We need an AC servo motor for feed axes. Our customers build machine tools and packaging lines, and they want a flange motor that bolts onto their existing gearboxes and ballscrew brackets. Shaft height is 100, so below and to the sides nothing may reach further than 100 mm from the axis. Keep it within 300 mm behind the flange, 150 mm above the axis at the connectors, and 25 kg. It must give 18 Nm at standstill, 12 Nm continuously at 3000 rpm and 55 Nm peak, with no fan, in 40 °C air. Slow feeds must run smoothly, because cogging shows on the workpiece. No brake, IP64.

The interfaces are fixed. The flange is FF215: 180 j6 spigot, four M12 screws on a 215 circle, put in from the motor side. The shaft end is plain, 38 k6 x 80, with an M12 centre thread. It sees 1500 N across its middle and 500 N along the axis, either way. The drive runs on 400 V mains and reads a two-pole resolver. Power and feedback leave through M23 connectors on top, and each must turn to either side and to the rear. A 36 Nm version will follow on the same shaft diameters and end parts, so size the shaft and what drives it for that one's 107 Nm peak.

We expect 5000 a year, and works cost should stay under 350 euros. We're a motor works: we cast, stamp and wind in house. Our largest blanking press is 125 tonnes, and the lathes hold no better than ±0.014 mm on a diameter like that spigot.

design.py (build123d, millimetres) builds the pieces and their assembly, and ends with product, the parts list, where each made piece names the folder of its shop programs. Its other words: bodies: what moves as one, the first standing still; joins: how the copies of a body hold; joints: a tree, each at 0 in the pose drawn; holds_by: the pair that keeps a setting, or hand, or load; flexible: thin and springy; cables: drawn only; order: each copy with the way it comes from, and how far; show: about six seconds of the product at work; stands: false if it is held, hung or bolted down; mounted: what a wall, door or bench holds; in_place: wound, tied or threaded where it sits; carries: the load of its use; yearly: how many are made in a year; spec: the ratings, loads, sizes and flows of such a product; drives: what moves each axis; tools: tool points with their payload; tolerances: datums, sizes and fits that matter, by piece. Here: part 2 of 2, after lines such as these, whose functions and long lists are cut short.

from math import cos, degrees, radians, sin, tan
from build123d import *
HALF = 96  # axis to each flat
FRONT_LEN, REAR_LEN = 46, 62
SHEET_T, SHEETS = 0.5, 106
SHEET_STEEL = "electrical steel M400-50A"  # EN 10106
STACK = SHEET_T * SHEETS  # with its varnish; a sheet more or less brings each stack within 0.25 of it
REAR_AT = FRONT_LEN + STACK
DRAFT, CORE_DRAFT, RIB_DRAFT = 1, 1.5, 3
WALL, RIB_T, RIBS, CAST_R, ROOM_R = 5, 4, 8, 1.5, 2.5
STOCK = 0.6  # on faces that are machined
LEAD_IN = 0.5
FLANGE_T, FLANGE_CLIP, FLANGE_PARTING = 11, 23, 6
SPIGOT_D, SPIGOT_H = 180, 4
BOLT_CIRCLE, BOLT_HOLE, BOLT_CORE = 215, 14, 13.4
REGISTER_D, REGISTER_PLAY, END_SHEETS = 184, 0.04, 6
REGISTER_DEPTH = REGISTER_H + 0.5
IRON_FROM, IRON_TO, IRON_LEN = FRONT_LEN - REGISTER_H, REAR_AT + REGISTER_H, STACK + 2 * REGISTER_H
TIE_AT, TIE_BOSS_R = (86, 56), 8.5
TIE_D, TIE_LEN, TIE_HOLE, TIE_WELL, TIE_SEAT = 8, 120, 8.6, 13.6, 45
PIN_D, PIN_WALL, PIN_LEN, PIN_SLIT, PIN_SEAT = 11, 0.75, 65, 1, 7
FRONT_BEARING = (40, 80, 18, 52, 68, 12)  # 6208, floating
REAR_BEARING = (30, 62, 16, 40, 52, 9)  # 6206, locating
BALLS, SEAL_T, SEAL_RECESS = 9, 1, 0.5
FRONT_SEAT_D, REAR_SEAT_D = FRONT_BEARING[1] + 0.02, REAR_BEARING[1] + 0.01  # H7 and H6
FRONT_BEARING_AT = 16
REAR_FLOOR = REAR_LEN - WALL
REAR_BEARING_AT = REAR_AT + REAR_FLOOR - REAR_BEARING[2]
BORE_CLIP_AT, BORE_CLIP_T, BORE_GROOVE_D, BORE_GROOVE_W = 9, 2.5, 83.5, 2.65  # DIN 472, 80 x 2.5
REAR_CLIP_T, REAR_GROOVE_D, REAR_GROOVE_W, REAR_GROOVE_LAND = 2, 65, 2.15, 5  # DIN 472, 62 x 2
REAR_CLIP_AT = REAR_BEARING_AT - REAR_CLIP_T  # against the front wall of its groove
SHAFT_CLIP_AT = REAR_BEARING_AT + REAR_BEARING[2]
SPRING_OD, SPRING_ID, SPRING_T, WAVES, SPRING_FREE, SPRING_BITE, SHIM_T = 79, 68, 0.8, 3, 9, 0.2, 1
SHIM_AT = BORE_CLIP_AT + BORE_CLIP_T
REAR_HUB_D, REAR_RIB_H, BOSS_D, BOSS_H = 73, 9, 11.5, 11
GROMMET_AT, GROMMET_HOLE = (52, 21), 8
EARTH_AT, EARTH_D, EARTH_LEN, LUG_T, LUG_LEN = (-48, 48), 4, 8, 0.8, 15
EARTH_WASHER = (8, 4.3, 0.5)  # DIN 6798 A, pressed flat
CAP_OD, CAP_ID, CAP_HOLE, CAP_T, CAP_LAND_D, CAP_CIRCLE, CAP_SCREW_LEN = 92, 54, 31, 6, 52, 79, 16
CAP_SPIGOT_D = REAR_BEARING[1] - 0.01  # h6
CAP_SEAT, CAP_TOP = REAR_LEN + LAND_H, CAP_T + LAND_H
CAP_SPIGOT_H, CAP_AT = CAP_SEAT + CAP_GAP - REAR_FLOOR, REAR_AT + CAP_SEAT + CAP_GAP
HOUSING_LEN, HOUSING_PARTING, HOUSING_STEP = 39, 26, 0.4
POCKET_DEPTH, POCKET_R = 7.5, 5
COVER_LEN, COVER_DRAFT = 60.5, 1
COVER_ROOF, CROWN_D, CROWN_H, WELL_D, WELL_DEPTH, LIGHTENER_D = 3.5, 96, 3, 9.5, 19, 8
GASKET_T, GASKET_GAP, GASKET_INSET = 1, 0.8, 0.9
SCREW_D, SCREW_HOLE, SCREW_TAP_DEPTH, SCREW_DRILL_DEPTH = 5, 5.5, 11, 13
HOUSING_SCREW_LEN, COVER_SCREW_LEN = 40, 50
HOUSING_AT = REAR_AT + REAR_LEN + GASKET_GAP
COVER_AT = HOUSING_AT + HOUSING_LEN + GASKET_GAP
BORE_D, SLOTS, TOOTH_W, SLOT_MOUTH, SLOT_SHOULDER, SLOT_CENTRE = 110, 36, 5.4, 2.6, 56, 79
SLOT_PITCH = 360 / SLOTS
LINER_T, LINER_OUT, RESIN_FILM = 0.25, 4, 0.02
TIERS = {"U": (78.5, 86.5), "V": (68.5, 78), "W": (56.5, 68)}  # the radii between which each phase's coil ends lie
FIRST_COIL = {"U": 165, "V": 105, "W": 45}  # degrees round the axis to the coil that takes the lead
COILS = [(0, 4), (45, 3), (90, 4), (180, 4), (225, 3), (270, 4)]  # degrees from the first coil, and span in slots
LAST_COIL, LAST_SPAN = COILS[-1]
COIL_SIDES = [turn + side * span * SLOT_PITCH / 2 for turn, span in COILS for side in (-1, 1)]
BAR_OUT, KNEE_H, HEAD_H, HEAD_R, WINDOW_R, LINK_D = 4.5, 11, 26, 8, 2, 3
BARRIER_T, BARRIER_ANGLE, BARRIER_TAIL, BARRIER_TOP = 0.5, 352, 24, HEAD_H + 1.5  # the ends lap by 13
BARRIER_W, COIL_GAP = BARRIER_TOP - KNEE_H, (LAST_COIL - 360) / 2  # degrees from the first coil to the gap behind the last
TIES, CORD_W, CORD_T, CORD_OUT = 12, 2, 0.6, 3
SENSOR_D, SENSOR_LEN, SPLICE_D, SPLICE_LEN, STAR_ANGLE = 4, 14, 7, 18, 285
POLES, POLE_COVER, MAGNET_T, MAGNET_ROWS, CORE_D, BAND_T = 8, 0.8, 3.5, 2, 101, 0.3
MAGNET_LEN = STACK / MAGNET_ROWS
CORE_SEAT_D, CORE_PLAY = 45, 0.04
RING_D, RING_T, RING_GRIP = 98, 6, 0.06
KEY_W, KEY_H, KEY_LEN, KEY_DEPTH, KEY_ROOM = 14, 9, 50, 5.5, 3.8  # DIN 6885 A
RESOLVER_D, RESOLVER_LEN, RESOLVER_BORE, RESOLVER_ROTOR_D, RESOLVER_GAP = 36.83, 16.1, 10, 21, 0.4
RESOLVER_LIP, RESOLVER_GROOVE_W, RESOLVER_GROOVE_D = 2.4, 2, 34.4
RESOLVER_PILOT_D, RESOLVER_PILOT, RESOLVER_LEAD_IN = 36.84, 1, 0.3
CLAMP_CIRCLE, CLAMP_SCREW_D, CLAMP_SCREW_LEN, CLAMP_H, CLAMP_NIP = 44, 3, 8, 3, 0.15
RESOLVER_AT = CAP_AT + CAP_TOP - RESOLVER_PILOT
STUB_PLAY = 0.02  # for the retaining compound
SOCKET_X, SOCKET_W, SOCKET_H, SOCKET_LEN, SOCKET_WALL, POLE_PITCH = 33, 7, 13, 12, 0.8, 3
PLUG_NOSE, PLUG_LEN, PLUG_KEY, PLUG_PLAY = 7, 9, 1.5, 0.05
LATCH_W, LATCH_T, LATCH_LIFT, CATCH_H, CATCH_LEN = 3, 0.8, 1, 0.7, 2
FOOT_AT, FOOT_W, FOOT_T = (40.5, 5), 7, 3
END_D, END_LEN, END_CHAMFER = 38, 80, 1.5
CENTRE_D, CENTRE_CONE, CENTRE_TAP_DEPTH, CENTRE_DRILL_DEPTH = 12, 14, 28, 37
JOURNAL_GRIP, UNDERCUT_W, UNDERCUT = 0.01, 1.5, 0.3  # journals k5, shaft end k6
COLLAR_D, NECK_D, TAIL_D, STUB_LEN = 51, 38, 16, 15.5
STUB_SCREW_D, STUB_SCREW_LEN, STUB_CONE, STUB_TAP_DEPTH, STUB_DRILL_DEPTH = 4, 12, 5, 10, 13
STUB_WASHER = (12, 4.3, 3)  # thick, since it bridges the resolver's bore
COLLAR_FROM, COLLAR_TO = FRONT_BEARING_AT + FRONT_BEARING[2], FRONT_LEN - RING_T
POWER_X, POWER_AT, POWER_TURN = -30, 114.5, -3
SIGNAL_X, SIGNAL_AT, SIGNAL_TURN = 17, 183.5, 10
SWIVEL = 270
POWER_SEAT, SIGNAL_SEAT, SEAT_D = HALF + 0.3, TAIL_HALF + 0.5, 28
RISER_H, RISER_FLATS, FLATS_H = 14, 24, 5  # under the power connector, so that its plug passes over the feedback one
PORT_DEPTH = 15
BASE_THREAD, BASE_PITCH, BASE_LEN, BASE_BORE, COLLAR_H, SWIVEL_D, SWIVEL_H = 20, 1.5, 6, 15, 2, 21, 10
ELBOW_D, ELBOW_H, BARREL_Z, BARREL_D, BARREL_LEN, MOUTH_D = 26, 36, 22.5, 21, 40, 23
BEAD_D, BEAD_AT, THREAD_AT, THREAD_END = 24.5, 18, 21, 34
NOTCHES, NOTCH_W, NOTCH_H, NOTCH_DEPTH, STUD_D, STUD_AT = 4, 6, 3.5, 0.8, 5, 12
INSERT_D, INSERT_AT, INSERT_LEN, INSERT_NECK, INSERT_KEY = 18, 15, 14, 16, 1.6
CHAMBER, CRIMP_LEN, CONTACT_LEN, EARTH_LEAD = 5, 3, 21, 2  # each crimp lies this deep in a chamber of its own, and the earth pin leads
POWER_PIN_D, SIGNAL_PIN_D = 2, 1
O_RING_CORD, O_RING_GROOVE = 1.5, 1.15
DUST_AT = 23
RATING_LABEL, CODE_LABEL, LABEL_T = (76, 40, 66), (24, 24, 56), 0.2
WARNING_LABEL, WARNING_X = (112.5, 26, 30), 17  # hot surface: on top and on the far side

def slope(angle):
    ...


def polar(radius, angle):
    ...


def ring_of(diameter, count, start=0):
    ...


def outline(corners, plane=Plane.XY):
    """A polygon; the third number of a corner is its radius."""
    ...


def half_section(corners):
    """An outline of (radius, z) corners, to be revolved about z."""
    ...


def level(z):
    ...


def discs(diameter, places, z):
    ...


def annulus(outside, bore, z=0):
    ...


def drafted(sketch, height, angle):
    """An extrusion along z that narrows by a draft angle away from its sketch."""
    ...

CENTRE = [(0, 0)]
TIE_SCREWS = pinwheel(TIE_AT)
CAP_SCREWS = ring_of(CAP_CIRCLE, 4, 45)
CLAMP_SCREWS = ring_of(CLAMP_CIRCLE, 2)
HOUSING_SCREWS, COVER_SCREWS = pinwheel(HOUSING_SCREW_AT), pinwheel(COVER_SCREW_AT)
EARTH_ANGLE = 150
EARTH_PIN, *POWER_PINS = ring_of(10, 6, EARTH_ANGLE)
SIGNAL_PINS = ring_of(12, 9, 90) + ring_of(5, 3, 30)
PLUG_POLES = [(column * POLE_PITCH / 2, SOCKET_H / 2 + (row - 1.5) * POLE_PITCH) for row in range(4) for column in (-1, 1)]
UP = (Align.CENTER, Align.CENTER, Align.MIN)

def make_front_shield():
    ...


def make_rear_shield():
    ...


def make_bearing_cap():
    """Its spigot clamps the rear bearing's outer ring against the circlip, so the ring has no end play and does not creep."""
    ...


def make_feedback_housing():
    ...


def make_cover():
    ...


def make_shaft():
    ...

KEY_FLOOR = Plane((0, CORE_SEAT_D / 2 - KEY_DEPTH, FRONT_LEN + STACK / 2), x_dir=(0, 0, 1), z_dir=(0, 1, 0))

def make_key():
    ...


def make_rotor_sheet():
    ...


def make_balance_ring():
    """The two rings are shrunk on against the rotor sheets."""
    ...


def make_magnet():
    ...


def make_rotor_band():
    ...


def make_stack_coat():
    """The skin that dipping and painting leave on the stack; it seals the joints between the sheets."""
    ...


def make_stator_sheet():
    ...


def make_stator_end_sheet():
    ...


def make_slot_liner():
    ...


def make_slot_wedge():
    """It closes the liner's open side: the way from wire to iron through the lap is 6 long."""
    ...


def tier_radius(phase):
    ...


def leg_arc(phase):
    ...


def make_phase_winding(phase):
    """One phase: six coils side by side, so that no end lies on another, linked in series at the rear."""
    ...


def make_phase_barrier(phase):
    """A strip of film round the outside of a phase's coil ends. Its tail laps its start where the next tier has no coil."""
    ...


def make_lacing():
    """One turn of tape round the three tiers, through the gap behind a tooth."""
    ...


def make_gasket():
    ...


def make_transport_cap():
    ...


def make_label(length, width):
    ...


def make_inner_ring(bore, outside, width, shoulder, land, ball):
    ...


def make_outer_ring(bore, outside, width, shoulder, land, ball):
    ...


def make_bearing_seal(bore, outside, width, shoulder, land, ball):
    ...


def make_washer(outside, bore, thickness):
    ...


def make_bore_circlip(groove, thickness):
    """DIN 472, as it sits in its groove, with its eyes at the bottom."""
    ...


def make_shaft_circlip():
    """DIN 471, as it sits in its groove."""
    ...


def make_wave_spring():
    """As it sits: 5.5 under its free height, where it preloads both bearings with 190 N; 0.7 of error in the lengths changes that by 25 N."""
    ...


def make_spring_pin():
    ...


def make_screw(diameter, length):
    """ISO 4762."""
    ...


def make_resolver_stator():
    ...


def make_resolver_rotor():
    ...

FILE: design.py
def make_resolver_clamp():
    """A servo cleat: its rim bears in the resolver's groove before its foot seats, and its flat lets the resolver go."""
    foot, under = CLAMP_CIRCLE - RESOLVER_D - 0.3, RESOLVER_LIP - RESOLVER_PILOT
    with BuildPart() as clamp:
        extrude(annulus(foot, CLAMP_SCREW_D + 0.2, CLAMP_NIP), under - CLAMP_NIP)
        extrude(annulus(CLAMP_CIRCLE - RESOLVER_GROOVE_D - 0.2, CLAMP_SCREW_D + 0.2, under), CLAMP_H - under)
        split(bisect_by=Plane.YZ.offset(foot / 2 - 0.3), keep=Keep.BOTTOM)
    return clamp.part


def plug_nose(play):
    """The section in which plug and socket mate, about the y axis; a clipped corner keys it."""
    x, low = SOCKET_W / 2 - SOCKET_WALL - play, SOCKET_WALL + play
    high = SOCKET_H - low
    return outline([(-x, low), (x, low), (x, high - PLUG_KEY), (x - PLUG_KEY, high), (-x, high)], Plane.XZ)


def make_feedback_socket():
    """Its mouth is at y = 0."""
    foot_x, foot_y = FOOT_AT[0] - SOCKET_X, FOOT_AT[1]
    with BuildPart() as socket:
        Box(SOCKET_W, SOCKET_LEN, SOCKET_H, align=(Align.CENTER, Align.MIN, Align.MIN))
        with BuildSketch():
            with Locations((foot_x, foot_y)):
                Rectangle(foot_x, FOOT_W, align=(Align.MAX, Align.CENTER))
                Circle(FOOT_W / 2)
                Circle(CLAMP_SCREW_D / 2 + 0.2, mode=Mode.SUBTRACT)
        extrude(amount=FOOT_T)
        extrude(outline([(0, SOCKET_H), (CATCH_LEN, SOCKET_H), (CATCH_LEN, SOCKET_H + CATCH_H)], Plane.YZ), LATCH_W / 2, both=True)
        extrude(plug_nose(0), PLUG_NOSE + LEAD_IN, dir=(0, 1, 0), mode=Mode.SUBTRACT)
    return socket.part


def make_feedback_plug():
    under, hook = SOCKET_H + LATCH_LIFT, CATCH_LEN + PLUG_PLAY
    with BuildPart() as plug:
        Box(SOCKET_W, PLUG_LEN, SOCKET_H, align=(Align.CENTER, Align.MAX, Align.MIN))
        extrude(plug_nose(PLUG_PLAY), PLUG_NOSE, dir=(0, 1, 0))
        chamfer(plug.edges().group_by(Axis.Y)[-1], LEAD_IN)
        # latch
        extrude(outline([
            (-PLUG_LEN, SOCKET_H), (CATCH_LEN - PLUG_LEN, SOCKET_H), (CATCH_LEN - PLUG_LEN, under), (hook, under), (hook, under - LATCH_T),
            (hook + CATCH_LEN, under), (hook + CATCH_LEN, under + LATCH_T), (-PLUG_LEN, under + LATCH_T),
        ], Plane.YZ), LATCH_W / 2, both=True)
    return plug.part


def make_connector_base():
    with BuildPart() as base:
        extrude(annulus(BASE_THREAD, BASE_BORE), -BASE_LEN)
        extrude(annulus(ELBOW_D + 1, BASE_BORE), COLLAR_H)
        extrude(annulus(SWIVEL_D, BASE_BORE, COLLAR_H), SWIVEL_H - COLLAR_H)
        extrude(annulus(SWIVEL_D + 2, BASE_BORE, SWIVEL_H - 4), 2)  # the bead that keeps the elbow on
        extrude(annulus(BASE_THREAD + 4.2, BASE_THREAD), O_RING_GROOVE, mode=Mode.SUBTRACT)
    return base.part


def make_connector_riser():
    """It screws into the shield as a connector's base does, and takes the power connector's base in its top."""
    with BuildPart() as riser:
        extrude(annulus(BASE_THREAD, BASE_BORE), -BASE_LEN)
        extrude(annulus(ELBOW_D + 1, BASE_BORE), RISER_H)
        extrude(annulus(BASE_THREAD + 4.2, BASE_THREAD), O_RING_GROOVE, mode=Mode.SUBTRACT)
        extrude(discs(BASE_THREAD, CENTRE, RISER_H), -(BASE_LEN + 1), mode=Mode.SUBTRACT)
        # spanner flats
        with Locations((0, RISER_FLATS, 2), (0, -RISER_FLATS, 2)):
            Box(2 * RISER_FLATS, RISER_FLATS, FLATS_H, align=UP, mode=Mode.SUBTRACT)
    return riser.part


def make_o_ring():
    with BuildPart() as ring:
        Torus((BASE_THREAD + O_RING_CORD) / 2, O_RING_CORD / 2)
    return ring.part


BARREL = Plane((0, 0, BARREL_Z), x_dir=(1, 0, 0), z_dir=(0, -1, 0))


def make_connector_elbow():
    r = ELBOW_D / 2
    with BuildPart() as elbow:
        add(drafted(discs(ELBOW_D + 0.5, CENTRE, COLLAR_H), ELBOW_H - COLLAR_H, DRAFT))
        chamfer(elbow.edges().sort_by(Axis.Z)[-1], LEAD_IN)
        # spanner notches round the foot
        with Locations((0, 0, COLLAR_H)):
            with PolarLocations(r, NOTCHES, 45):
                Box(2 * NOTCH_DEPTH, NOTCH_W, NOTCH_H, align=UP, mode=Mode.SUBTRACT)
        # barrel, its bead and the M23 x 1 coupling thread
        for diameter, start, end in ((BARREL_D, 0, BARREL_LEN), (BEAD_D, BEAD_AT, THREAD_AT), (MOUTH_D, THREAD_AT, THREAD_END)):
            with BuildSketch(BARREL.offset(start)):
                Circle(diameter / 2)
            extrude(amount=end - start)
        # the flare behind the bead, the coding mark on top of it, the ring that seals the plug, and a stud on each side
        with Locations(BARREL.offset(BEAD_AT)):
            Cone(BARREL_D / 2, BEAD_D / 2, 2.5, align=(Align.CENTER, Align.CENTER, Align.MAX))
            with Locations((0, BEAD_D / 2 - 0.5)):
                Box(2, 3, 3)
        with Locations(BARREL.offset(THREAD_AT + 1)):
            Torus(MOUTH_D / 2 - 0.2, O_RING_CORD / 2)
        with Locations(BARREL.offset(STUD_AT)):
            Cylinder(STUD_D / 2, BARREL_D + 0.6, rotation=(0, 90, 0))
        # ribs under the barrel; the lug and screw of the swivel's friction clamp
        with BuildSketch(level(COLLAR_H)):
            with Locations([polar(r - 0.5, -90 + side * 22) for side in (-1, 1)]):
                Circle(2.5)
        extrude(amount=BARREL_Z - COLLAR_H)
        with Locations((0, r + 1, COLLAR_H + 3)):
            Cylinder(3.5, 10, align=UP)
        with Locations((0, r + 2, COLLAR_H + 13)):
            Cylinder(2.3, 2.5, align=UP)
        with BuildSketch(level(COLLAR_H + 14)):
            with Locations((0, r + 2)):
                RegularPolygon(1, 6, major_radius=False)
        extrude(amount=1.5, mode=Mode.SUBTRACT)
        # the way of the leads, and the swivel's seat
        extrude(discs(SWIVEL_D + 0.1, CENTRE, COLLAR_H), ELBOW_H - COLLAR_H - 2, mode=Mode.SUBTRACT)
        extrude(discs(SWIVEL_D + 2.1, CENTRE, SWIVEL_H - 4.05), 2.1, mode=Mode.SUBTRACT)
        for diameter, start in ((INSERT_NECK, 0), (INSERT_D, INSERT_AT)):
            with BuildSketch(BARREL.offset(start)):
                Circle(diameter / 2)
            extrude(amount=BARREL_LEN, mode=Mode.SUBTRACT)
        # the key that clocks the insert and the cable's plug
        with Locations(BARREL.offset(INSERT_AT)):
            with Locations((0, INSERT_D / 2)):
                Box(INSERT_KEY, INSERT_KEY, BARREL_LEN - INSERT_AT - 2, align=UP)
    return elbow.part


def earth_leaf(play):
    """From the earth pin out to the shell."""
    with BuildSketch() as sketch:
        with Locations(EARTH_PIN):
            Rectangle(INSERT_D / 2, POWER_PIN_D + play, EARTH_ANGLE, align=(Align.MIN, Align.CENTER))
        Circle(INSERT_D / 2 + play, mode=Mode.INTERSECT)
    return sketch.sketch


def make_insert(pins, pin):
    """Its neck shrouds the crimps: in the power insert the way between two is 12 long, and that to the shell 6.5."""
    with BuildPart() as insert:
        Cylinder(INSERT_D / 2, INSERT_LEN, align=UP)
        extrude(discs(INSERT_NECK - 0.2, CENTRE, 0), -CHAMBER)
        with Locations((0, INSERT_D / 2)):
            Box(INSERT_KEY + 0.1, INSERT_KEY + 0.1, INSERT_LEN, align=UP, mode=Mode.SUBTRACT)
        extrude(discs(pin, pins, 0), INSERT_LEN, mode=Mode.SUBTRACT)
        extrude(discs(pin + 1.1, pins, -CHAMBER), CHAMBER + CRIMP_LEN, mode=Mode.SUBTRACT)
        if EARTH_PIN in pins:
            with BuildSketch(level(-CHAMBER)):
                add(earth_leaf(0.1))
            extrude(amount=CHAMBER + CRIMP_LEN, mode=Mode.SUBTRACT)
    return insert.part


def make_contact(pin, length=CONTACT_LEN):
    """A pin with its crimp barrel."""
    with BuildPart() as contact:
        Cylinder(pin / 2, length, align=UP)
        chamfer(contact.edges().sort_by(Axis.Z)[-1], pin / 4)
        Cylinder(pin / 2 + 0.5, CRIMP_LEN, align=UP)
    return contact.part


def make_earth_contact():
    """It makes first and breaks last, and its spring earths the shell."""
    pin = make_contact(POWER_PIN_D, CONTACT_LEN + EARTH_LEAD)
    with BuildPart() as contact:
        with Locations(EARTH_PIN):
            add(pin)
        extrude(earth_leaf(0), CRIMP_LEN)
    return contact.part


def make_sleeve(diameter, length):
    """A small part in its shrink sleeve."""
    with BuildPart() as sleeve:
        Cylinder(diameter / 2, length, align=UP)
        chamfer(sleeve.edges().filter_by(GeomType.CIRCLE), diameter / 8)
    return sleeve.part


def make_earth_lug():
    with BuildPart() as lug:
        with BuildSketch():
            Circle(EARTH_D)
            Rectangle(LUG_LEN, 3, align=(Align.MIN, Align.CENTER))
            Circle(EARTH_D / 2 + 0.15, mode=Mode.SUBTRACT)
        extrude(amount=LUG_T)
        with BuildSketch(Plane.YZ.offset(LUG_LEN)):
            with Locations((0, 2.2)):
                Circle(2)
        extrude(amount=-7)
    return lug.part


def make_grommet():
    r = GROMMET_HOLE / 2
    with BuildPart() as grommet:
        revolve(half_section([(r / 2, -2), (r - 0.5, -2), (r + 0.7, 0), (r, 0), (r, WALL), (r + 2, WALL), (r + 2, WALL + 1.5, 0.7), (r / 2, WALL + 1.5)]), Axis.Z)
    return grommet.part


# Places


def at(station, x=0, y=0, turn=0):
    """A place on the motor: z runs to the rear, y up."""
    return Plane((0, 0, HALF), x_dir=(0, 1, 0), z_dir=(1, 0, 0)).location * Pos(x, y, station) * Rot(Z=turn)


def on_top(station, height, fall=0):
    return Pos(station, 0, HALF + height) * Rot(Y=fall)


MID_STACK, HEAD_END = FRONT_LEN + STACK / 2, IRON_TO + HEAD_H
SLOT_ANGLES = [(k + 0.5) * SLOT_PITCH for k in range(SLOTS)]
FLIP = Rot(X=180)
POWER = Pos(POWER_AT, POWER_X, HALF + POWER_SEAT + RISER_H) * Rot(Z=POWER_TURN)
RISER = POWER * Pos(Z=-RISER_H)
SIGNAL = Pos(SIGNAL_AT, SIGNAL_X, HALF + SIGNAL_SEAT) * Rot(Z=SIGNAL_TURN)
POWER_BARREL, SIGNAL_BARREL = POWER * BARREL.location, SIGNAL * BARREL.location
SENSOR_ANGLE = FIRST_COIL["V"] + LAST_COIL + (LAST_SPAN * SLOT_PITCH + leg_arc("V")) / 2  # against the leg of a coil, between the barriers
SENSOR = at(IRON_TO + KNEE_H, turn=SENSOR_ANGLE) * Pos(tier_radius("V"), SENSOR_D / 2)
SPLICE = at(HEAD_END + SPLICE_D / 2, turn=STAR_ANGLE) * Pos(tier_radius("V"), SPLICE_LEN / 2) * Rot(X=90)
SOCKET = at(CAP_AT + CAP_T, SOCKET_X)
WARNING = Pos(Y=HALF - (WARNING_LABEL[0] - REAR_AT + STOCK) * slope(DRAFT)) * Plane.ZX.location * Rot(Y=DRAFT)
EARTH_LUG = at(REAR_AT + REAR_FLOOR - BOSS_H, *EARTH_AT, turn=45) * FLIP

if __name__ == "__main__":
    stator_sheet, rotor_sheet, magnet, balance_ring = make_stator_sheet(), make_rotor_sheet(), make_magnet(), make_balance_ring()
    liner, wedge, lacing = make_slot_liner(), make_slot_wedge(), make_lacing()
    end_sheet, warning_label = make_stator_end_sheet(), make_label(*WARNING_LABEL[1:])
    outer_barrier, inner_barrier = make_phase_barrier("V"), make_phase_barrier("W")
    barrier_places = [at(IRON_FROM - BARRIER_TOP), at(IRON_TO + KNEE_H)]
    front_seal, rear_seal = make_bearing_seal(*FRONT_BEARING), make_bearing_seal(*REAR_BEARING)
    tie_screw, cap_screw = make_screw(TIE_D, TIE_LEN), make_screw(SCREW_D, CAP_SCREW_LEN)
    housing_screw, cover_screw = make_screw(SCREW_D, HOUSING_SCREW_LEN), make_screw(SCREW_D, COVER_SCREW_LEN)
    clamp, clamp_screw = make_resolver_clamp(), make_screw(CLAMP_SCREW_D, CLAMP_SCREW_LEN)
    gasket, base, elbow, o_ring, transport_cap = make_gasket(), make_connector_base(), make_connector_elbow(), make_o_ring(), make_transport_cap()
    power_contact, signal_contact = make_contact(POWER_PIN_D), make_contact(SIGNAL_PIN_D)
    assembly = Compound(children=[
        at(0) * make_front_shield(),  # Front shield-1
        at(REAR_AT) * make_rear_shield(),  # Rear shield-1
        at(HOUSING_AT) * make_feedback_housing(),  # Feedback housing-1
        at(COVER_AT) * make_cover(),  # Cover-1
        *[at(face - (GASKET_GAP + GASKET_T) / 2) * gasket for face in (HOUSING_AT, COVER_AT)],  # Gasket
        *[at(FRONT_LEN + k * SHEET_T) * stator_sheet for k in range(SHEETS)],  # Stator sheet
        *[at(start + k * SHEET_T) * end_sheet for start in (IRON_FROM, REAR_AT) for k in range(END_SHEETS)],  # Stator end sheet
        at(FRONT_LEN) * make_stack_coat(),  # Resin coat-1
        at(MID_STACK - PIN_LEN / 2, *TIE_AT) * make_spring_pin(),  # Spring pin-1
        *[at(IRON_FROM - LINER_OUT, turn=a) * liner for a in SLOT_ANGLES],  # Slot liner
        *[at(IRON_FROM - LINER_OUT, turn=a) * wedge for a in SLOT_ANGLES],  # Slot wedge
        at(MID_STACK, turn=FIRST_COIL["U"]) * make_phase_winding("U"),  # Stator winding U-1
        at(MID_STACK, turn=FIRST_COIL["V"]) * make_phase_winding("V"),  # Stator winding V-1
        at(MID_STACK, turn=FIRST_COIL["W"]) * make_phase_winding("W"),  # Stator winding W-1
        *[place * Rot(Z=FIRST_COIL["U"] + COIL_GAP) * outer_barrier for place in barrier_places],  # Outer phase barrier
        *[place * Rot(Z=FIRST_COIL["V"] + COIL_GAP) * inner_barrier for place in barrier_places],  # Inner phase barrier
        *[face * Rot(Z=k * 360 / TIES) * lacing for face in (at(IRON_FROM) * FLIP, at(IRON_TO)) for k in range(TIES)],  # Lacing
        SENSOR * make_sleeve(SENSOR_D, SENSOR_LEN),  # Temperature sensor-1
        SPLICE * make_sleeve(SPLICE_D, SPLICE_LEN),  # Star point-1
        at(0) * make_shaft(),  # Shaft-1
        at(0) * KEY_FLOOR.location * make_key(),  # Key-1
        *[at(station) * balance_ring for station in (COLLAR_TO, REAR_AT)],  # Balance ring
        *[at(FRONT_LEN + k * SHEET_T) * rotor_sheet for k in range(SHEETS)],  # Rotor sheet
        *[at(FRONT_LEN + row * MAGNET_LEN, turn=k * 360 / POLES) * magnet for row in range(MAGNET_ROWS) for k in range(POLES)],  # Rotor magnet
        at(FRONT_LEN) * make_rotor_band(),  # Rotor band-1
        at(FRONT_BEARING_AT) * make_inner_ring(*FRONT_BEARING),  # Front bearing inner ring-1
        at(FRONT_BEARING_AT) * make_outer_ring(*FRONT_BEARING),  # Front bearing outer ring-1
        *[at(FRONT_BEARING_AT + z) * front_seal for z in (SEAL_RECESS, FRONT_BEARING[2] - SEAL_RECESS - SEAL_T)],  # Front bearing seal
        at(SHIM_AT + SHIM_T - SPRING_BITE / 2) * make_wave_spring(),  # Wave spring-1
        at(SHIM_AT) * make_washer(FRONT_BEARING[1] - 0.2, SPRING_ID, SHIM_T),  # Shim-1
        at(BORE_CLIP_AT) * make_bore_circlip(BORE_GROOVE_D, BORE_CLIP_T),  # Bore circlip-1
        at(REAR_CLIP_AT) * make_bore_circlip(REAR_GROOVE_D, REAR_CLIP_T),  # Rear circlip-1
        at(REAR_BEARING_AT) * make_inner_ring(*REAR_BEARING),  # Rear bearing inner ring-1
        at(REAR_BEARING_AT) * make_outer_ring(*REAR_BEARING),  # Rear bearing outer ring-1
        *[at(REAR_BEARING_AT + z) * rear_seal for z in (SEAL_RECESS, REAR_BEARING[2] - SEAL_RECESS - SEAL_T)],  # Rear bearing seal
        at(SHAFT_CLIP_AT) * make_shaft_circlip(),  # Shaft circlip-1
        at(CAP_AT) * make_bearing_cap(),  # Bearing cap-1
        *[at(CAP_AT + CAP_T, *xy) * cap_screw for xy in CAP_SCREWS],  # Cap screw
        *[at(REAR_AT + TIE_SEAT, *xy) * tie_screw for xy in TIE_SCREWS],  # Tie screw
        *[at(HOUSING_AT + HOUSING_LEN - POCKET_DEPTH, *xy) * housing_screw for xy in HOUSING_SCREWS],  # Housing screw
        *[at(COVER_AT + COVER_LEN - WELL_DEPTH, *xy) * cover_screw for xy in COVER_SCREWS],  # Cover screw
        at(RESOLVER_AT) * make_resolver_rotor(),  # Resolver rotor-1
        at(RESOLVER_AT) * make_resolver_stator(),  # Resolver stator-1
        at(RESOLVER_AT + RESOLVER_LEN) * make_washer(*STUB_WASHER),  # Resolver washer-1
        at(RESOLVER_AT + RESOLVER_LEN + STUB_WASHER[2]) * make_screw(STUB_SCREW_D, STUB_SCREW_LEN),  # Resolver screw-1
        *[at(CAP_AT + CAP_TOP, turn=a) * Pos(X=CLAMP_CIRCLE / 2) * clamp for a in (0, 180)],  # Resolver clamp
        *[at(CAP_AT + CAP_TOP + CLAMP_H, *xy) * clamp_screw for xy in CLAMP_SCREWS],  # Clamp screw
        SOCKET * make_feedback_socket(),  # Feedback socket-1
        SOCKET * make_feedback_plug(),  # Feedback plug-1
        at(CAP_AT + CAP_T + FOOT_T, *FOOT_AT) * clamp_screw,  # Clamp screw-3
        EARTH_LUG * make_earth_lug(),  # Earth lug-1
        EARTH_LUG * Pos(Z=LUG_T) * make_washer(*EARTH_WASHER),  # Earth washer-1
        EARTH_LUG * Pos(Z=LUG_T + EARTH_WASHER[2]) * make_screw(EARTH_D, EARTH_LEN),  # Earth screw-1
        at(REAR_AT + REAR_FLOOR, *GROMMET_AT) * make_grommet(),  # Grommet-1
        *[place * base for place in (POWER, SIGNAL)],  # Connector base
        *[place * elbow for place in (POWER, SIGNAL)],  # Connector elbow
        *[place * Pos(Z=O_RING_GROOVE / 2) * o_ring for place in (POWER, SIGNAL, RISER)],  # Connector O-ring
        RISER * make_connector_riser(),  # Connector riser-1
        POWER_BARREL * Pos(Z=INSERT_AT) * make_insert([EARTH_PIN, *POWER_PINS], POWER_PIN_D),  # Power insert-1
        SIGNAL_BARREL * Pos(Z=INSERT_AT) * make_insert(SIGNAL_PINS, SIGNAL_PIN_D),  # Signal insert-1
        POWER_BARREL * Pos(Z=INSERT_AT) * make_earth_contact(),  # Earth contact-1
        *[POWER_BARREL * Pos(*xy, INSERT_AT) * power_contact for xy in POWER_PINS],  # Power contact
        *[SIGNAL_BARREL * Pos(*xy, INSERT_AT) * signal_contact for xy in SIGNAL_PINS],  # Signal contact
        *[place * Pos(Z=DUST_AT) * transport_cap for place in (POWER_BARREL, SIGNAL_BARREL)],  # Transport cap
        on_top(RATING_LABEL[0], HALF) * make_label(*RATING_LABEL[1:]),  # Rating label-1
        on_top(CODE_LABEL[0], HALF - (CODE_LABEL[0] - FLANGE_PARTING) * slope(DRAFT), DRAFT) * make_label(*CODE_LABEL[1:]),  # Code label-1
        *[place * WARNING * warning_label for place in (at(WARNING_LABEL[0], WARNING_X), at(WARNING_LABEL[0], turn=-90))],  # Warning label
    ])


# Wiring

FRONT, REAR, ABOVE, BELOW, ACROSS = [-1, 0, 0], [1, 0, 0], [0, 0, 1], [0, 0, -1], [0, 1, 0]
POWER_LEAD_D, SIGNAL_LEAD_D, SENSOR_LEAD_D, LEAD_BEND, SIGNAL_BEND = 2.4, 0.9, 1.6, 7.5, 5
LANE = POWER_SEAT - BASE_LEN / 2 - LEAD_BEND  # height at which the power leads run forward over the coil ends
LOOM = HEAD_END + 16  # station to which they bow out behind them; the bow is the slack for crimping
TAILS = HEAD_END + 4  # station at which the star tails run over the lacing


def point(place, *xyz):
    return list((place * Pos(*xyz)).position)


def direction(place, *xyz):
    return list(((place * Pos(*xyz)).position - place.position).normalized())


def spot(x, y, station, *heading):
    return ["stator", [station, x, HALF + y], *heading]


def coil_tail(phase):
    """Where a phase's lead leaves the rear of its first coil."""
    return spot(*polar(tier_radius(phase), FIRST_COIL[phase]), HEAD_END, REAR)


def up_to_contact(body, place, pin, riser):
    """Up through a connector's base, near the swivel's axis, round the elbow and into the chamber of a contact."""
    barrel, bend = place * BARREL.location, INSERT_AT - CHAMBER + riser[1]
    return [
        ["stator", point(place, *riser, -BASE_LEN / 2), ABOVE],
        [body, point(place, *riser, BARREL_Z + pin[1] - bend), ABOVE],
        *[[body, point(barrel, *pin, depth), direction(barrel, 0, 0, 1)] for depth in (INSERT_AT - CHAMBER, INSERT_AT)],
    ]


def power_lead(colour, way, pin, lane):
    riser = (pin[0] / 2, lane * POWER_LEAD_D + 0.5)
    station, x, _ = point(POWER, *riser, 0)
    over_coils = [spot(x, LANE, LOOM - LEAD_BEND, FRONT), spot(x, LANE, station + LEAD_BEND, FRONT)]
    into_riser = [["stator", point(RISER, *riser, -BASE_LEN / 2), ABOVE]]
    return {"d": POWER_LEAD_D, "finish": f"{colour} plastic", "through": way + over_coils + into_riser + up_to_contact("power elbow", POWER, pin, riser)}


def star_lead(phase, place):
    """A phase's own wire, sleeved, from its last coil round its tier into the star point."""
    start, radius = FIRST_COIL[phase] + LAST_COIL, tier_radius(phase)
    way = [spot(*polar(radius, start + SLOT_PITCH), HEAD_END), *[spot(*polar(radius, angle), TAILS) for angle in range(start, STAR_ANGLE + 25, -15)]]
    return {"d": POWER_LEAD_D, "finish": "white plastic", "through": [*way, ["stator", point(SPLICE, *place, 0), direction(SPLICE, 0, 0, 1)]]}


def into_socket(pole):
    x, height = PLUG_POLES[pole]
    return ["stator", point(SOCKET, x, SOCKET_LEN, height), BELOW]


def resolver_lead(colour, pole):
    """Its arch clears the cap screw, and leaves the resolver free to be turned to its zero."""
    x, height = PLUG_POLES[pole]
    start, top = polar(RESOLVER_D / 2, 90 + x)
    station = RESOLVER_AT + RESOLVER_LEN / 2 + (pole // 2 - 1) * 1.2
    crown = ["stator", point(SOCKET, -SOCKET_X / 2, top + SOCKET_X / 2 + x, height + 2 * SIGNAL_BEND), ACROSS]
    return {"d": SIGNAL_LEAD_D, "finish": f"{colour} plastic", "through": [spot(start, top, station, ABOVE), crown, into_socket(pole)]}


def sensor_lead(colour, pole):
    side, height = PLUG_POLES[pole]
    apart = side / POLE_PITCH * (SENSOR_LEAD_D + 0.1)
    x, y, over = GROMMET_AT[0] - apart, GROMMET_AT[1], height + SIGNAL_BEND
    return {"d": SENSOR_LEAD_D, "finish": f"{colour} plastic", "through": [
        ["stator", point(SENSOR, -apart, 0, SENSOR_LEN), REAR],
        ["stator", point(SENSOR, -apart, 0, SENSOR_LEN + SIGNAL_BEND), REAR],
        spot(x, y, REAR_AT + REAR_FLOOR - 3, REAR),
        spot(x, y, CAP_AT + CAP_T, REAR),
        ["stator", point(SOCKET, x - SOCKET_X, y + LEAD_BEND, height), ABOVE],
        ["stator", point(SOCKET, (x - SOCKET_X + side) / 2, y + 2 * LEAD_BEND - side + 2, (height + over) / 2)],
        ["stator", point(SOCKET, side, y + LEAD_BEND, over), BELOW],
        into_socket(pole),
    ]}

def pigtail(colour, pole, contact):
    """From the plug to the signal connector, in a loop that lets the plug be drawn."""
    side, height = PLUG_POLES[pole]
    pin, loop = SIGNAL_PINS[contact], 2 * SIGNAL_BEND
    riser, radius = (pin[0] / 2, pin[1] / 2), loop - side
    return {"d": SIGNAL_LEAD_D, "finish": f"{colour} plastic", "through": [
        ["stator", point(SOCKET, side, -PLUG_LEN, height), BELOW],
        ["stator", point(SOCKET, side, -PLUG_LEN - loop, height), BELOW],
        ["stator", point(SOCKET, loop, -PLUG_LEN - loop - radius, height + SIGNAL_BEND)],
        ["stator", point(SOCKET, loop + radius, -PLUG_LEN, height / 2 + SOCKET_H + SIGNAL_BEND), ABOVE],
        ["stator", point(SOCKET, loop - side, SOCKET_LEN + 2 * loop, height / 2 + SOCKET_H + SIGNAL_BEND)],
        ["stator", point(SIGNAL, *riser, -PORT_DEPTH), ABOVE],
        *up_to_contact("signal elbow", SIGNAL, pin, riser),
    ]}


# Product


def copies(piece, count):
    return [f"{piece}-{k + 1}" for k in range(count)]


def put(names, way, travel):
    return {"put": names if isinstance(names, list) else [names], "from": way, "travel": travel}


def stacked(sheets):
    return [{"put": sheets[:1]}, *[put(name, REAR, 2 * SHEET_T) for name in sheets[1:]]]


def slots_of(phase):
    return [int((FIRST_COIL[phase] + side) % 360 / SLOT_PITCH) for side in COIL_SIDES]


def laced_on(angle):
    """The winding that a turn of lacing bears on: the outer one, or the inner where that has no coil."""
    covered = any(abs((angle - FIRST_COIL["U"] - turn + 180) % 360 - 180) < span * SLOT_PITCH / 2 for turn, span in COILS)
    return f"Stator winding {'U' if covered else 'W'}-1"


def inserted(phase):
    """The inserter draws a phase's coils and their wedges into the slots in one stroke."""
    return [put([WEDGES[slot] for slot in slots_of(phase)], REAR, 95), {"put": [f"Stator winding {phase}-1"], "in_place": "wound"}]


def fit(diameter, z, band):
    """A round face about a piece's axis, with its band on the size as drawn."""
    return {"at": [0, 0, z], "d": diameter, "size": band}


PAINT, FILM = "#4c5a69 paint", "#ece6d0 plastic"
STATOR_SHEETS, ROTOR_SHEETS, MAGNETS = copies("Stator sheet", SHEETS), copies("Rotor sheet", SHEETS), copies("Rotor magnet", POLES * MAGNET_ROWS)
REGISTERS = copies("Stator end sheet", 2 * END_SHEETS)
STATOR_CORE = REGISTERS[:END_SHEETS] + STATOR_SHEETS + REGISTERS[END_SHEETS:]
LINERS, WEDGES, LACINGS = copies("Slot liner", SLOTS), copies("Slot wedge", SLOTS), copies("Lacing", 2 * TIES)
POWER_CONTACTS, SIGNAL_CONTACTS = ["Earth contact-1", *copies("Power contact", len(POWER_PINS))], copies("Signal contact", len(SIGNAL_PINS))
FRONT_UNIT = ["Front bearing inner ring-1", "Front bearing outer ring-1", *copies("Front bearing seal", 2)]
REAR_UNIT = ["Rear bearing inner ring-1", "Rear bearing outer ring-1", *copies("Rear bearing seal", 2)]
FRONT_NAME, REAR_NAME = "deep groove ball bearing 6208-2RS C3, 40 x 80 x 18", "deep groove ball bearing 6206-2RS C3, 30 x 62 x 16"
RESOLVER_NAME = "brushless resolver size 15, 2 poles, 5 V 4 kHz 40 mA, bore 10"
RESOLVER_COLOURS, SENSOR_COLOURS = ["red", "black", "yellow", "blue", "white", "grey"], ["brown", "orange"]
CONNECTOR_NAME = f"angled receptacle M23, swivels {SWIVEL} degrees on a friction clamp, base M20 x 1.5"

product = {
    "name": "AC servo motor, shaft height 100, 3000 rpm",
    "yearly": 5000,
    "pieces": {
        "Front shield": {"folder": "front_shield", "material": "aluminium A380", "finish": PAINT, "inside": "aluminium"},
        "Rear shield": {"folder": "rear_shield", "material": "aluminium A380", "finish": PAINT},
        "Feedback housing": {"folder": "feedback_housing", "material": "aluminium A380", "finish": PAINT},
        "Cover": {"folder": "cover", "material": "aluminium A380", "finish": PAINT},
        "Shaft": {"folder": "shaft", "material": "steel C45", "finish": "steel"},
        # the strip for all sheets is bought coated with bonding varnish, which also insulates them from each other
        "Stator sheet": {"folder": "stator_sheet", "material": SHEET_STEEL, "finish": "varnished steel"},
        "Stator end sheet": {"folder": "stator_end_sheet", "material": SHEET_STEEL, "finish": "varnished steel"},
        "Rotor sheet": {"folder": "rotor_sheet", "material": SHEET_STEEL, "finish": "varnished steel"},
        "Balance ring": {"folder": "balance_ring", "material": "steel C45", "finish": "steel"},
        "Bearing cap": {"folder": "bearing_cap", "material": "aluminium A380", "finish": "aluminium"},
        "Slot liner": {"folder": "slot_liner", "material": "PEN", "finish": FILM, "flexible": True},
        "Slot wedge": {"folder": "slot_wedge", "material": "PEN", "finish": FILM, "flexible": True},
        "Outer phase barrier": {"folder": "outer_phase_barrier", "material": "PEN", "finish": FILM, "flexible": True},
        "Inner phase barrier": {"folder": "inner_phase_barrier", "material": "PEN", "finish": FILM, "flexible": True},
        "Gasket": {"folder": "gasket", "material": "rubber FKM", "finish": "black rubber"},
        "Transport cap": {"folder": "transport_cap", "material": "LDPE", "finish": "#e8e22e plastic", "flexible": True},
        "Rating label": {"folder": "rating_label", "material": "PET", "finish": "#d9dadc plastic"},
        "Code label": {"folder": "code_label", "material": "PET", "finish": "#d9dadc plastic"},
        "Warning label": {"folder": "warning_label", "material": "PET", "finish": "#e8d22e plastic"},
        **{
            f"Stator winding {phase}": {"bought": f"enamelled copper wire, grade 2, class H, three strands of 1.06, {metres} m", "material": "copper", "finish": "copper", "grams": 24 * metres}
            for phase, metres in zip(TIERS, (43, 39, 40))
        },
        "Resin coat": {"bought": "impregnating resin, class F, painted over", "finish": PAINT, "grams": 15},
        "Lacing": {"bought": "polyester lacing tape", "material": "fabric", "finish": "white plastic", "grams": 0.2},
        "Temperature sensor": {"bought": "temperature sensor KTY84-130, 2 mA, reinforced insulation: two sleeves over head and leads, tested at 4 kV", "finish": "black plastic", "grams": 0.3},
        "Star point": {"bought": "closed-end hot-crimp splice 6 to 10 mm2, in a class F insulating cap", "finish": "#2d56a8 plastic", "grams": 2},
        "Spring pin": {"bought": f"slotted spring pin DIN 7346 {PIN_D} x {PIN_LEN}", "material": "spring steel", "finish": "blackened steel"},
        "Key": {"bought": f"parallel key DIN 6885 A {KEY_W} x {KEY_H} x {KEY_LEN}", "material": "steel C45", "finish": "steel"},
        "Rotor magnet": {"bought": "NdFeB arc magnet N40UH, R54 on R50.5, 26.5 long, 36 degrees", "finish": "nickel", "grams": 23},
        "Rotor band": {"bought": "glass fibre banding tape in epoxy", "finish": "#c9bf86 plastic", "grams": 10},
        "Front bearing inner ring": {"bought": FRONT_NAME, "material": "bearing steel 100Cr6", "finish": "steel", "grams": 185},
        "Front bearing outer ring": {"bought": FRONT_NAME, "material": "bearing steel 100Cr6", "finish": "steel", "grams": 175},
        "Front bearing seal": {"bought": FRONT_NAME, "finish": "black rubber", "grams": 5},
        "Rear bearing inner ring": {"bought": REAR_NAME, "material": "bearing steel 100Cr6", "finish": "steel", "grams": 95},
        "Rear bearing outer ring": {"bought": REAR_NAME, "material": "bearing steel 100Cr6", "finish": "steel", "grams": 100},
        "Rear bearing seal": {"bought": REAR_NAME, "finish": "black rubber", "grams": 3},
        "Wave spring": {"bought": f"wave spring washer {SPRING_OD} x {SPRING_ID} x {SPRING_T}, {SPRING_FREE} high when free, 35 N/mm", "material": "spring steel", "finish": "blackened steel", "flexible": True},
        "Shim": {"bought": f"shim washer {SPRING_ID} x {FRONT_BEARING[1]} x {SHIM_T}", "material": "spring steel", "finish": "blackened steel"},
        "Bore circlip": {"bought": "internal circlip DIN 472 80 x 2.5", "material": "spring steel", "finish": "blackened steel", "flexible": True},
        "Rear circlip": {"bought": "internal circlip DIN 472 62 x 2", "material": "spring steel", "finish": "blackened steel", "flexible": True},
        "Shaft circlip": {"bought": "external circlip DIN 471 30 x 1.5", "material": "spring steel", "finish": "blackened steel", "flexible": True},
        "Resolver rotor": {"bought": RESOLVER_NAME, "finish": "copper", "grams": 25},
        "Resolver stator": {"bought": RESOLVER_NAME, "finish": "steel", "grams": 65},
        "Resolver washer": {"bought": "hardened washer 12 x 4.3 x 3", "material": "steel C45", "finish": "blackened steel"},
        "Resolver clamp": {"bought": "synchro clamp for M3", "material": "stainless steel 303", "finish": "steel"},
        "Feedback socket": {"bought": "keyed socket, 8 poles at 3 mm, 5 A, with screw foot", "material": "PA6 V0", "finish": "black plastic", "grams": 2},
        "Feedback plug": {"bought": "keyed plug with latch, 8 poles at 3 mm, 5 A", "material": "PA6 V0", "finish": "black plastic", "grams": 2},
        "Tie screw": {"bought": f"ISO4762 M{TIE_D}x{TIE_LEN}", "finish": "zinc steel"},
        "Cap screw": {"bought": f"ISO4762 M{SCREW_D}x{CAP_SCREW_LEN}"},
        "Housing screw": {"bought": f"ISO4762 M{SCREW_D}x{HOUSING_SCREW_LEN}", "finish": PAINT},
        "Cover screw": {"bought": f"ISO4762 M{SCREW_D}x{COVER_SCREW_LEN}", "finish": "zinc steel"},
        "Resolver screw": {"bought": f"ISO4762 M{STUB_SCREW_D}x{STUB_SCREW_LEN}"},
        "Clamp screw": {"bought": f"ISO4762 M{CLAMP_SCREW_D}x{CLAMP_SCREW_LEN}"},
        "Earth screw": {"bought": f"ISO4762 M{EARTH_D}x{EARTH_LEN}"},
        "Earth washer": {"bought": "serrated lock washer DIN 6798 A 4.3", "material": "spring steel", "finish": "zinc steel"},
        "Earth lug": {"bought": "crimp ring terminal M4, 1.5 mm2", "material": "copper", "finish": "tin"},
        "Grommet": {"bought": "rubber grommet for a hole of 8 in a wall of 5", "material": "rubber FKM", "finish": "black rubber"},
        "Connector base": {
            "bought": CONNECTOR_NAME, "material": "zinc", "finish": PAINT, "grams": 20,
            "threads": [{"male": True, "d": BASE_THREAD, "pitch": BASE_PITCH, "from": [0, 0, 0], "to": [0, 0, -BASE_LEN]}],
        },
        "Connector elbow": {"bought": CONNECTOR_NAME, "material": "zinc", "finish": PAINT, "grams": 70},
        "Connector riser": {
            "bought": f"threaded extension M20 x 1.5, male to female, {RISER_H} high, bore {BASE_BORE}, nickel-plated", "material": "brass C360", "finish": "nickel",
            "threads": [
                {"male": True, "d": BASE_THREAD, "pitch": BASE_PITCH, "from": [0, 0, 0], "to": [0, 0, -BASE_LEN]},
                {"male": False, "d": BASE_THREAD, "pitch": BASE_PITCH, "from": [0, 0, RISER_H], "to": [0, 0, RISER_H - BASE_LEN - 1]},
            ],
        },
        "Connector O-ring": {"bought": f"ORING {BASE_THREAD}x{O_RING_CORD}", "material": "rubber FKM"},
        "Power insert": {"bought": "M23 connector insert, 5 poles and earth, 630 V 28 A", "material": "PA6-GF30 V0", "finish": "#2d56a8 plastic"},
        "Signal insert": {"bought": "M23 connector insert, 12 poles, 7 A", "material": "PA6-GF30 V0", "finish": "black plastic"},
        "Power contact": {"bought": "crimp pin terminal 2 mm, gold plated, 28 A", "material": "brass C360", "finish": "brass"},
        "Earth contact": {"bought": "leading earth pin terminal 2 mm with shell spring, gold plated, 28 A", "material": "brass C360", "finish": "brass"},
        "Signal contact": {"bought": "crimp pin terminal 1 mm, gold plated, 7 A", "material": "brass C360", "finish": "brass"},
    },
    "bodies": {
        "stator": ["Front shield-1"],
        "rotor": [
            "Shaft-1", "Key-1", *copies("Balance ring", 2), *ROTOR_SHEETS, *MAGNETS, "Rotor band-1", "Front bearing inner ring-1",
            "Rear bearing inner ring-1", "Shaft circlip-1", "Resolver rotor-1", "Resolver washer-1", "Resolver screw-1",
        ],
        "power elbow": ["Connector elbow-1", "Power insert-1", *POWER_CONTACTS, "Transport cap-1"],
        "signal elbow": ["Connector elbow-2", "Signal insert-1", *SIGNAL_CONTACTS, "Transport cap-2"],
    },
    "joins": [
        *[[a, b, "glue"] for stack in (STATOR_CORE, ROTOR_SHEETS) for a, b in zip(stack[1:], stack)],
        # the pin is 11.5 across when free, and is drawn as it sits
        *[["Spring pin-1", seat, "press"] for seat in ("Front shield-1", STATOR_SHEETS[0], "Rear shield-1")],
        # a film of flange sealant on both ends of the stack; the tie screws carry the load
        ["Front shield-1", STATOR_SHEETS[0], "glue"],
        ["Rear shield-1", STATOR_SHEETS[-1], "glue"],
        # impregnating resin
        *[[name, STATOR_SHEETS[0], "glue"] for name in LINERS],
        *[[film[slot], f"Stator winding {phase}-1", "glue"] for phase in TIERS for slot in slots_of(phase) for film in (LINERS, WEDGES)],
        *[[name, "Stator winding V-1", "glue"] for name in copies("Outer phase barrier", 2) + ["Temperature sensor-1"]],
        *[[name, "Stator winding W-1", "glue"] for name in copies("Inner phase barrier", 2)],
        *[[name, laced_on((k if k >= TIES else -k) * 360 / TIES), "glue"] for k, name in enumerate(LACINGS)],
        ["Resin coat-1", STATOR_SHEETS[0], "glue"],
        ["Star point-1", "Stator winding V-1", "glue"],
        *[[name, "Shaft-1", "press"] for name in ["Key-1", *copies("Balance ring", 2), FRONT_UNIT[0], REAR_UNIT[0]]],
        [ROTOR_SHEETS[0], "Shaft-1", "glue"],  # retaining compound fills the play on seat and key, so the core has no backlash
        *[[name, ROTOR_SHEETS[0 if k < POLES else -1], "glue"] for k, name in enumerate(MAGNETS)],
        *[[name, "Rotor band-1", "glue"] for name in MAGNETS],
        ["Resolver rotor-1", "Shaft-1", "glue"],  # retaining compound, so that the zero does not hang on the screw's friction
        ["Grommet-1", "Rear shield-1", "snap"],
        ["Feedback plug-1", "Feedback socket-1", "snap"],
        # thread locker
        ["Resolver screw-1", "Shaft-1", "glue"],
        *[[name, "Bearing cap-1", "glue"] for name in copies("Clamp screw", 3)],
        *[[name, "Rear shield-1", "glue"] for name in [*copies("Cap screw", 4), *copies("Housing screw", 4), "Connector riser-1"]],
        ["Connector base-1", "Connector riser-1", "glue"],
        *[[name, "Feedback housing-1", "glue"] for name in [*copies("Cover screw", 4), "Connector base-2"]],
        # contacts and inserts latch in by their own clips
        *[[name, "Power insert-1", "press"] for name in POWER_CONTACTS],
        *[[name, "Signal insert-1", "press"] for name in SIGNAL_CONTACTS],
        ["Power insert-1", "Connector elbow-1", "press"],
        ["Signal insert-1", "Connector elbow-2", "press"],
        *[[f"Transport cap-{k}", f"Connector elbow-{k}", "press"] for k in (1, 2)],
        ["Rating label-1", "Resin coat-1", "glue"],
        ["Code label-1", "Front shield-1", "glue"],
        *[[name, "Rear shield-1", "glue"] for name in copies("Warning label", 2)],
    ],
    "joints": [
        {"name": "shaft", "type": "hinge", "on": "stator", "moves": "rotor", "at": [FRONT_BEARING_AT, 0, HALF], "axis": REAR},
        {
            "name": "power swivel", "type": "hinge", "on": "stator", "moves": "power elbow", "at": list(POWER.position), "axis": ABOVE,
            "range": [90 - SWIVEL / 2 - POWER_TURN, 90 + SWIVEL / 2 - POWER_TURN], "holds_by": ["Connector base-1", "Connector elbow-1"],
        },
        # The range is the connector's own; on the motor the step of the rear shield leaves about 225 degrees of it free
        {
            "name": "signal swivel", "type": "hinge", "on": "stator", "moves": "signal elbow", "at": list(SIGNAL.position), "axis": ABOVE,
            "range": [90 - SWIVEL / 2 - SIGNAL_TURN, 90 + SWIVEL / 2 - SIGNAL_TURN], "holds_by": ["Connector base-2", "Connector elbow-2"],
        },
    ],
    # 132 turns a phase in 0.83 T, hot, give 1.5 Nm/A: 18 Nm at 12 A and 160 W of heat at 120 C, 55 Nm at 40 A. The 36 Nm motor of this frame has twice the stack.
    # The rated torque is that at standstill; it falls to about 12 Nm at 3000 rpm
    "drives": [{"joint": "shaft", "by": ["Stator winding U-1", "Rotor magnet-1"], "rated": 18, "peak": 55, "speed": 18000, "brake": False}],
    "tools": [{"on": "Shaft-1", "at": [-END_LEN / 2, 0, HALF], "payload_kg": 150}],
    # Power: an outside inverter, 600 V link, 300 V between lines at 3000 rpm, 12 A, and 40 A for a second; it holds the fuses, the current limit and the stop circuit.
    #   Three leads of 1.5 mm2, brazed to the first coils, run to the power contacts, and earth to the rear shield. Two contacts are spare.
    #   The phases' own tails, 9 x 1.06 = 7.9 mm2, are fused together in the one barrel of the star point.
    #   The spring pin carries the earth on to the stack and the front shield; screws on bare seats carry it to housing and cover.
    # Resolver: 5 V, 4 kHz, 40 mA from the inverter's feedback input; three pairs of AWG 28 for excitation, sine and cosine.
    # Temperature sensor: 2 mA from the same input; two PTFE leads, each in a second sleeve, through the grommet.
    #   All eight end in the socket on the bearing cap; the signal connector's pigtail plugs in there.
    "cables": [
        power_lead("red", [coil_tail("U"), spot(-77, 30, LOOM - 4), spot(-57, 56, LOOM - 6), spot(-43, 77, LOOM + 3)], POWER_PINS[0], -1),
        power_lead("blue", [coil_tail("V"), spot(-22, 78, LOOM)], POWER_PINS[2], 1),
        power_lead("black", [coil_tail("W"), spot(18, 58, LOOM - 3), spot(0, 70, LOOM - 2), spot(-21, 83, LOOM)], POWER_PINS[3], 2),
        power_lead("green", [
            ["stator", point(EARTH_LUG, LUG_LEN, 0, 2.2), direction(EARTH_LUG, 1, 0, 0)], spot(-23, 69, LOOM + 7), spot(-24, 82, LOOM + 7),
        ], EARTH_PIN, 0),
        *[star_lead(phase, place) for phase, place in zip(TIERS, ring_of(POWER_LEAD_D + 0.5, 3, -10))],
        *[resolver_lead(colour, pole) for pole, colour in enumerate(RESOLVER_COLOURS)],
        *[sensor_lead(colour, pole) for pole, colour in enumerate(SENSOR_COLOURS, len(RESOLVER_COLOURS))],
        *[pigtail(colour, pole, pole + 1) for pole, colour in enumerate(RESOLVER_COLOURS + SENSOR_COLOURS)],
    ],
    "order": [
        {"put": ["Front shield-1"]},
        put("Bore circlip-1", FRONT, 20),
        put("Shim-1", REAR, 40),
        put("Wave spring-1", REAR, 40),
        # each core is stacked to length on a mandrel, and baked under pressure at 190 C until its varnish has bonded
        {"group": "rotor core", "steps": stacked(ROTOR_SHEETS)},
        {"group": "stator core", "steps": stacked(STATOR_CORE)},
        {"group": "rotor", "steps": [
            {"put": ["Shaft-1"]},
            put("Balance ring-1", REAR, 150),
            put("Key-1", ABOVE, 50),
            put("@rotor core", REAR, 145),
            put(MAGNETS[:POLES], REAR, 145),
            put(MAGNETS[POLES:], REAR, 145),
            put("Balance ring-2", REAR, 90),
            {"put": ["Rotor band-1"], "in_place": "wound"},
            put(FRONT_UNIT, FRONT, 120),
        ]},
        put("@rotor", REAR, 135),  # from here until the bearing cap is on, the press holds the shaft by its centre thread
        {"group": "wound stator", "steps": [
            {"put": ["@stator core"]},
            put("Spring pin-1", REAR, 70),  # to a stop, while the core is still between its pressure plates
            put(LINERS, REAR, 80),
            *inserted("U"),
            put("Outer phase barrier-1", FRONT, 30),
            put("Outer phase barrier-2", REAR, 30),
            *inserted("V"),
            put("Temperature sensor-1", REAR, 30),
            put("Inner phase barrier-1", FRONT, 30),
            put("Inner phase barrier-2", REAR, 30),
            *inserted("W"),
            {"put": LACINGS, "in_place": "tied"},
            put("Star point-1", REAR, 15),
            {"put": ["Resin coat-1"], "in_place": "poured"},
        ]},
        {"group": "power riser", "steps": [{"put": ["Connector riser-1"]}, put("Connector O-ring-3", BELOW, 15)]},
        {"group": "rear end", "steps": [
            {"put": ["Rear shield-1"]},
            put("Rear circlip-1", FRONT, 50),
            put("Grommet-1", REAR, 20),
            put("Earth lug-1", FRONT, 55),
            put("Earth washer-1", FRONT, 55),
            put("Earth screw-1", FRONT, 60),
        ]},
        *[
            step
            for k, kind, contacts, barrel in ((1, "Power", POWER_CONTACTS, POWER_BARREL), (2, "Signal", SIGNAL_CONTACTS, SIGNAL_BARREL))
            for step in (
                {"group": f"{kind} pins", "steps": [{"put": [f"{kind} insert-1"]}, put(contacts, direction(barrel, 0, 0, -1), 30)]},
                {"group": f"{kind} connector", "steps": [
                    {"put": [f"Connector base-{k}", f"Connector elbow-{k}"]},
                    put(f"Connector O-ring-{k}", BELOW, 15),
                ]},
            )
        ],
        # The stator is wired and flash-tested before it meets the rotor. Its leads are put through port and grommet while the shield stands off,
        # and dressed through the open bore once it is seated. The empty shell goes over them; they are crimped, and pushed back with the insert.
        {"group": "wired stator", "steps": [
            {"put": ["@wound stator"]},
            put("@rear end", REAR, 50),
            put("@power riser", ABOVE, 20),
            put("@Power connector", ABOVE, 20),
            put("@Power pins", direction(POWER_BARREL, 0, 0, 1), 35),
        ]},
        # A guide mandrel, screwed to the shaft's stub, runs in the empty rear bearing seat and bears the magnets' side pull until the register is home.
        put("@wired stator", REAR, 175),
        put(copies("Tie screw", 4), REAR, 150),
        put(REAR_UNIT, REAR, 50),  # pressed on both rings at once
        put("Shaft circlip-1", REAR, 35),
        put("Bearing cap-1", REAR, 35),
        put(copies("Cap screw", 4), REAR, 40),  # crosswise, to 1.5 Nm
        # Phasing: direct current from U to V and W holds the rotor on a pole, and the resolver's rotor is bonded and screwed fast where its sine is near zero.
        put(["Resolver rotor-1", "Resolver stator-1"], REAR, 25),
        put("Resolver washer-1", REAR, 10),
        put("Resolver screw-1", REAR, 20),
        put("Resolver clamp-1", ACROSS, 30),
        put("Resolver clamp-2", [0, -1, 0], 30),
        # With the current still on, its stator is turned to sine zero and greatest cosine, within 0.25 degrees, and clamped.
        put(copies("Clamp screw", 2), REAR, 35),
        put("Feedback socket-1", REAR, 30),
        put("Clamp screw-3", REAR, 35),
        # The signal connector is wired on the bench; its plug passes through the port.
        {"group": "signal harness", "steps": [{"put": ["@Signal connector"]}, put("@Signal pins", direction(SIGNAL_BARREL, 0, 0, 1), 35)]},
        {"group": "housing", "steps": [{"put": ["Feedback housing-1"]}, put("@signal harness", ABOVE, 20)]},
        put("Gasket-1", REAR, 40),
        put("@housing", REAR, 40),
        put(copies("Housing screw", 4), REAR, 75),
        {"put": ["Feedback plug-1"], "path": [[0, 0, -PLUG_LEN], [40, 0, 0]]},
        put("Gasket-2", REAR, 30),
        put("Cover-1", REAR, 30),
        put(copies("Cover screw", 4), REAR, 80),
        put(["Rating label-1", "Code label-1", "Warning label-1"], ABOVE, 50),
        put("Warning label-2", ACROSS, 10),
        put("Transport cap-1", direction(POWER_BARREL, 0, 0, 1), 30),
        put("Transport cap-2", direction(SIGNAL_BARREL, 0, 0, 1), 30),
    ],
    "show": [
        {"move": {"power swivel": 150, "signal swivel": 140}, "seconds": 1},
        {"move": {"power swivel": 0, "signal swivel": 0}, "seconds": 0.8},
        {"move": {"shaft": 1080}, "seconds": 2},
        {"move": {"shaft": 990}, "seconds": 0.5},
        {"move": {"shaft": 900}, "seconds": 0.5},
        {"move": {"shaft": 0}, "seconds": 1.5},
    ],
    "tolerances": {
        "Shaft": {"features": [
            fit(END_D + JOURNAL_GRIP, -END_LEN / 2, "js6"),  # 38 k6, DIN 748
            fit(FRONT_BEARING[0] + JOURNAL_GRIP, FRONT_BEARING_AT, [-0.008, 0.003]),  # 40 k5
            fit(REAR_BEARING[0] + JOURNAL_GRIP, SHAFT_CLIP_AT - 1, [-0.008, 0.001]),  # 30 k5
            fit(RESOLVER_BORE - STUB_PLAY, RESOLVER_AT + STUB_LEN / 2, [0, 0.006]),
            *[{"at": [bore / 2 + 2, 0, shoulder], "place": 0.03} for bore, shoulder in ((REAR_BEARING[0], REAR_BEARING_AT), (RESOLVER_BORE, RESOLVER_AT))],
        ]},
        "Front shield": {"datums": [[SPIGOT_D / 2 + 3, 0, 0], [SPIGOT_D / 2, 0, -SPIGOT_H / 2]], "features": [
            fit(SPIGOT_D, -SPIGOT_H / 2, [-0.011, 0.014]),  # 180 j6, IEC 60072; the lathe can fall 0.003 under it, so every spigot is gauged
            fit(FRONT_SEAT_D, FRONT_BEARING_AT, [-0.02, 0.01]),  # 80 H7
            fit(REGISTER_D + REGISTER_PLAY, FRONT_LEN - REGISTER_DEPTH / 2, "JS7"),
        ]},
        "Rear shield": {"features": [
            fit(REAR_SEAT_D, REAR_FLOOR, "JS6"),  # 62 H6
            fit(REGISTER_D + REGISTER_PLAY, REGISTER_DEPTH / 2, "JS7"),
        ]},
        "Stator end sheet": {"features": [fit(REGISTER_D, SHEET_T / 2, [0, 0.125])]},  # the die is cut to the low limit and wears up; the thin walls of the shields give
        "Bearing cap": {"datums": [[CAP_ID / 2 + 2, 0, -CAP_SPIGOT_H], [CAP_SPIGOT_D / 2, 0, -CAP_SPIGOT_H / 2]], "features": [
            fit(CAP_SPIGOT_D, -CAP_SPIGOT_H / 2, "js6"),  # 62 h6
            fit(RESOLVER_PILOT_D, CAP_TOP - RESOLVER_PILOT / 2, "JS6"),
            {"at": [CAP_HOLE / 2 + 2, 0, CAP_TOP - RESOLVER_PILOT], "place": 0.03},
        ]},
        "Balance ring": {"features": [fit(CORE_SEAT_D - RING_GRIP, RING_T / 2, "JS7")]},
    },
    "carries": [{"on": ["Shaft-1"], "newtons": 1500}],
    "stands": False,
    "mounted": ["Front shield-1"],
    "spec": {
        "grams": 21000,
        "size": [345, 192, None],
        "mates": [["Front shield-1", f"PCD {BOLT_CIRCLE}"], ["Shaft-1", f"M{CENTRE_D}"]],
        "loads": [{"joint": "shaft", "newton_metres": 107}, {"on": "Shaft-1", "newtons": 500, "way": REAR, "at": [-END_LEN, 0, HALF]}],  # the frame's highest peak
        "volts": 400,
        "ip": 64,
    },
}
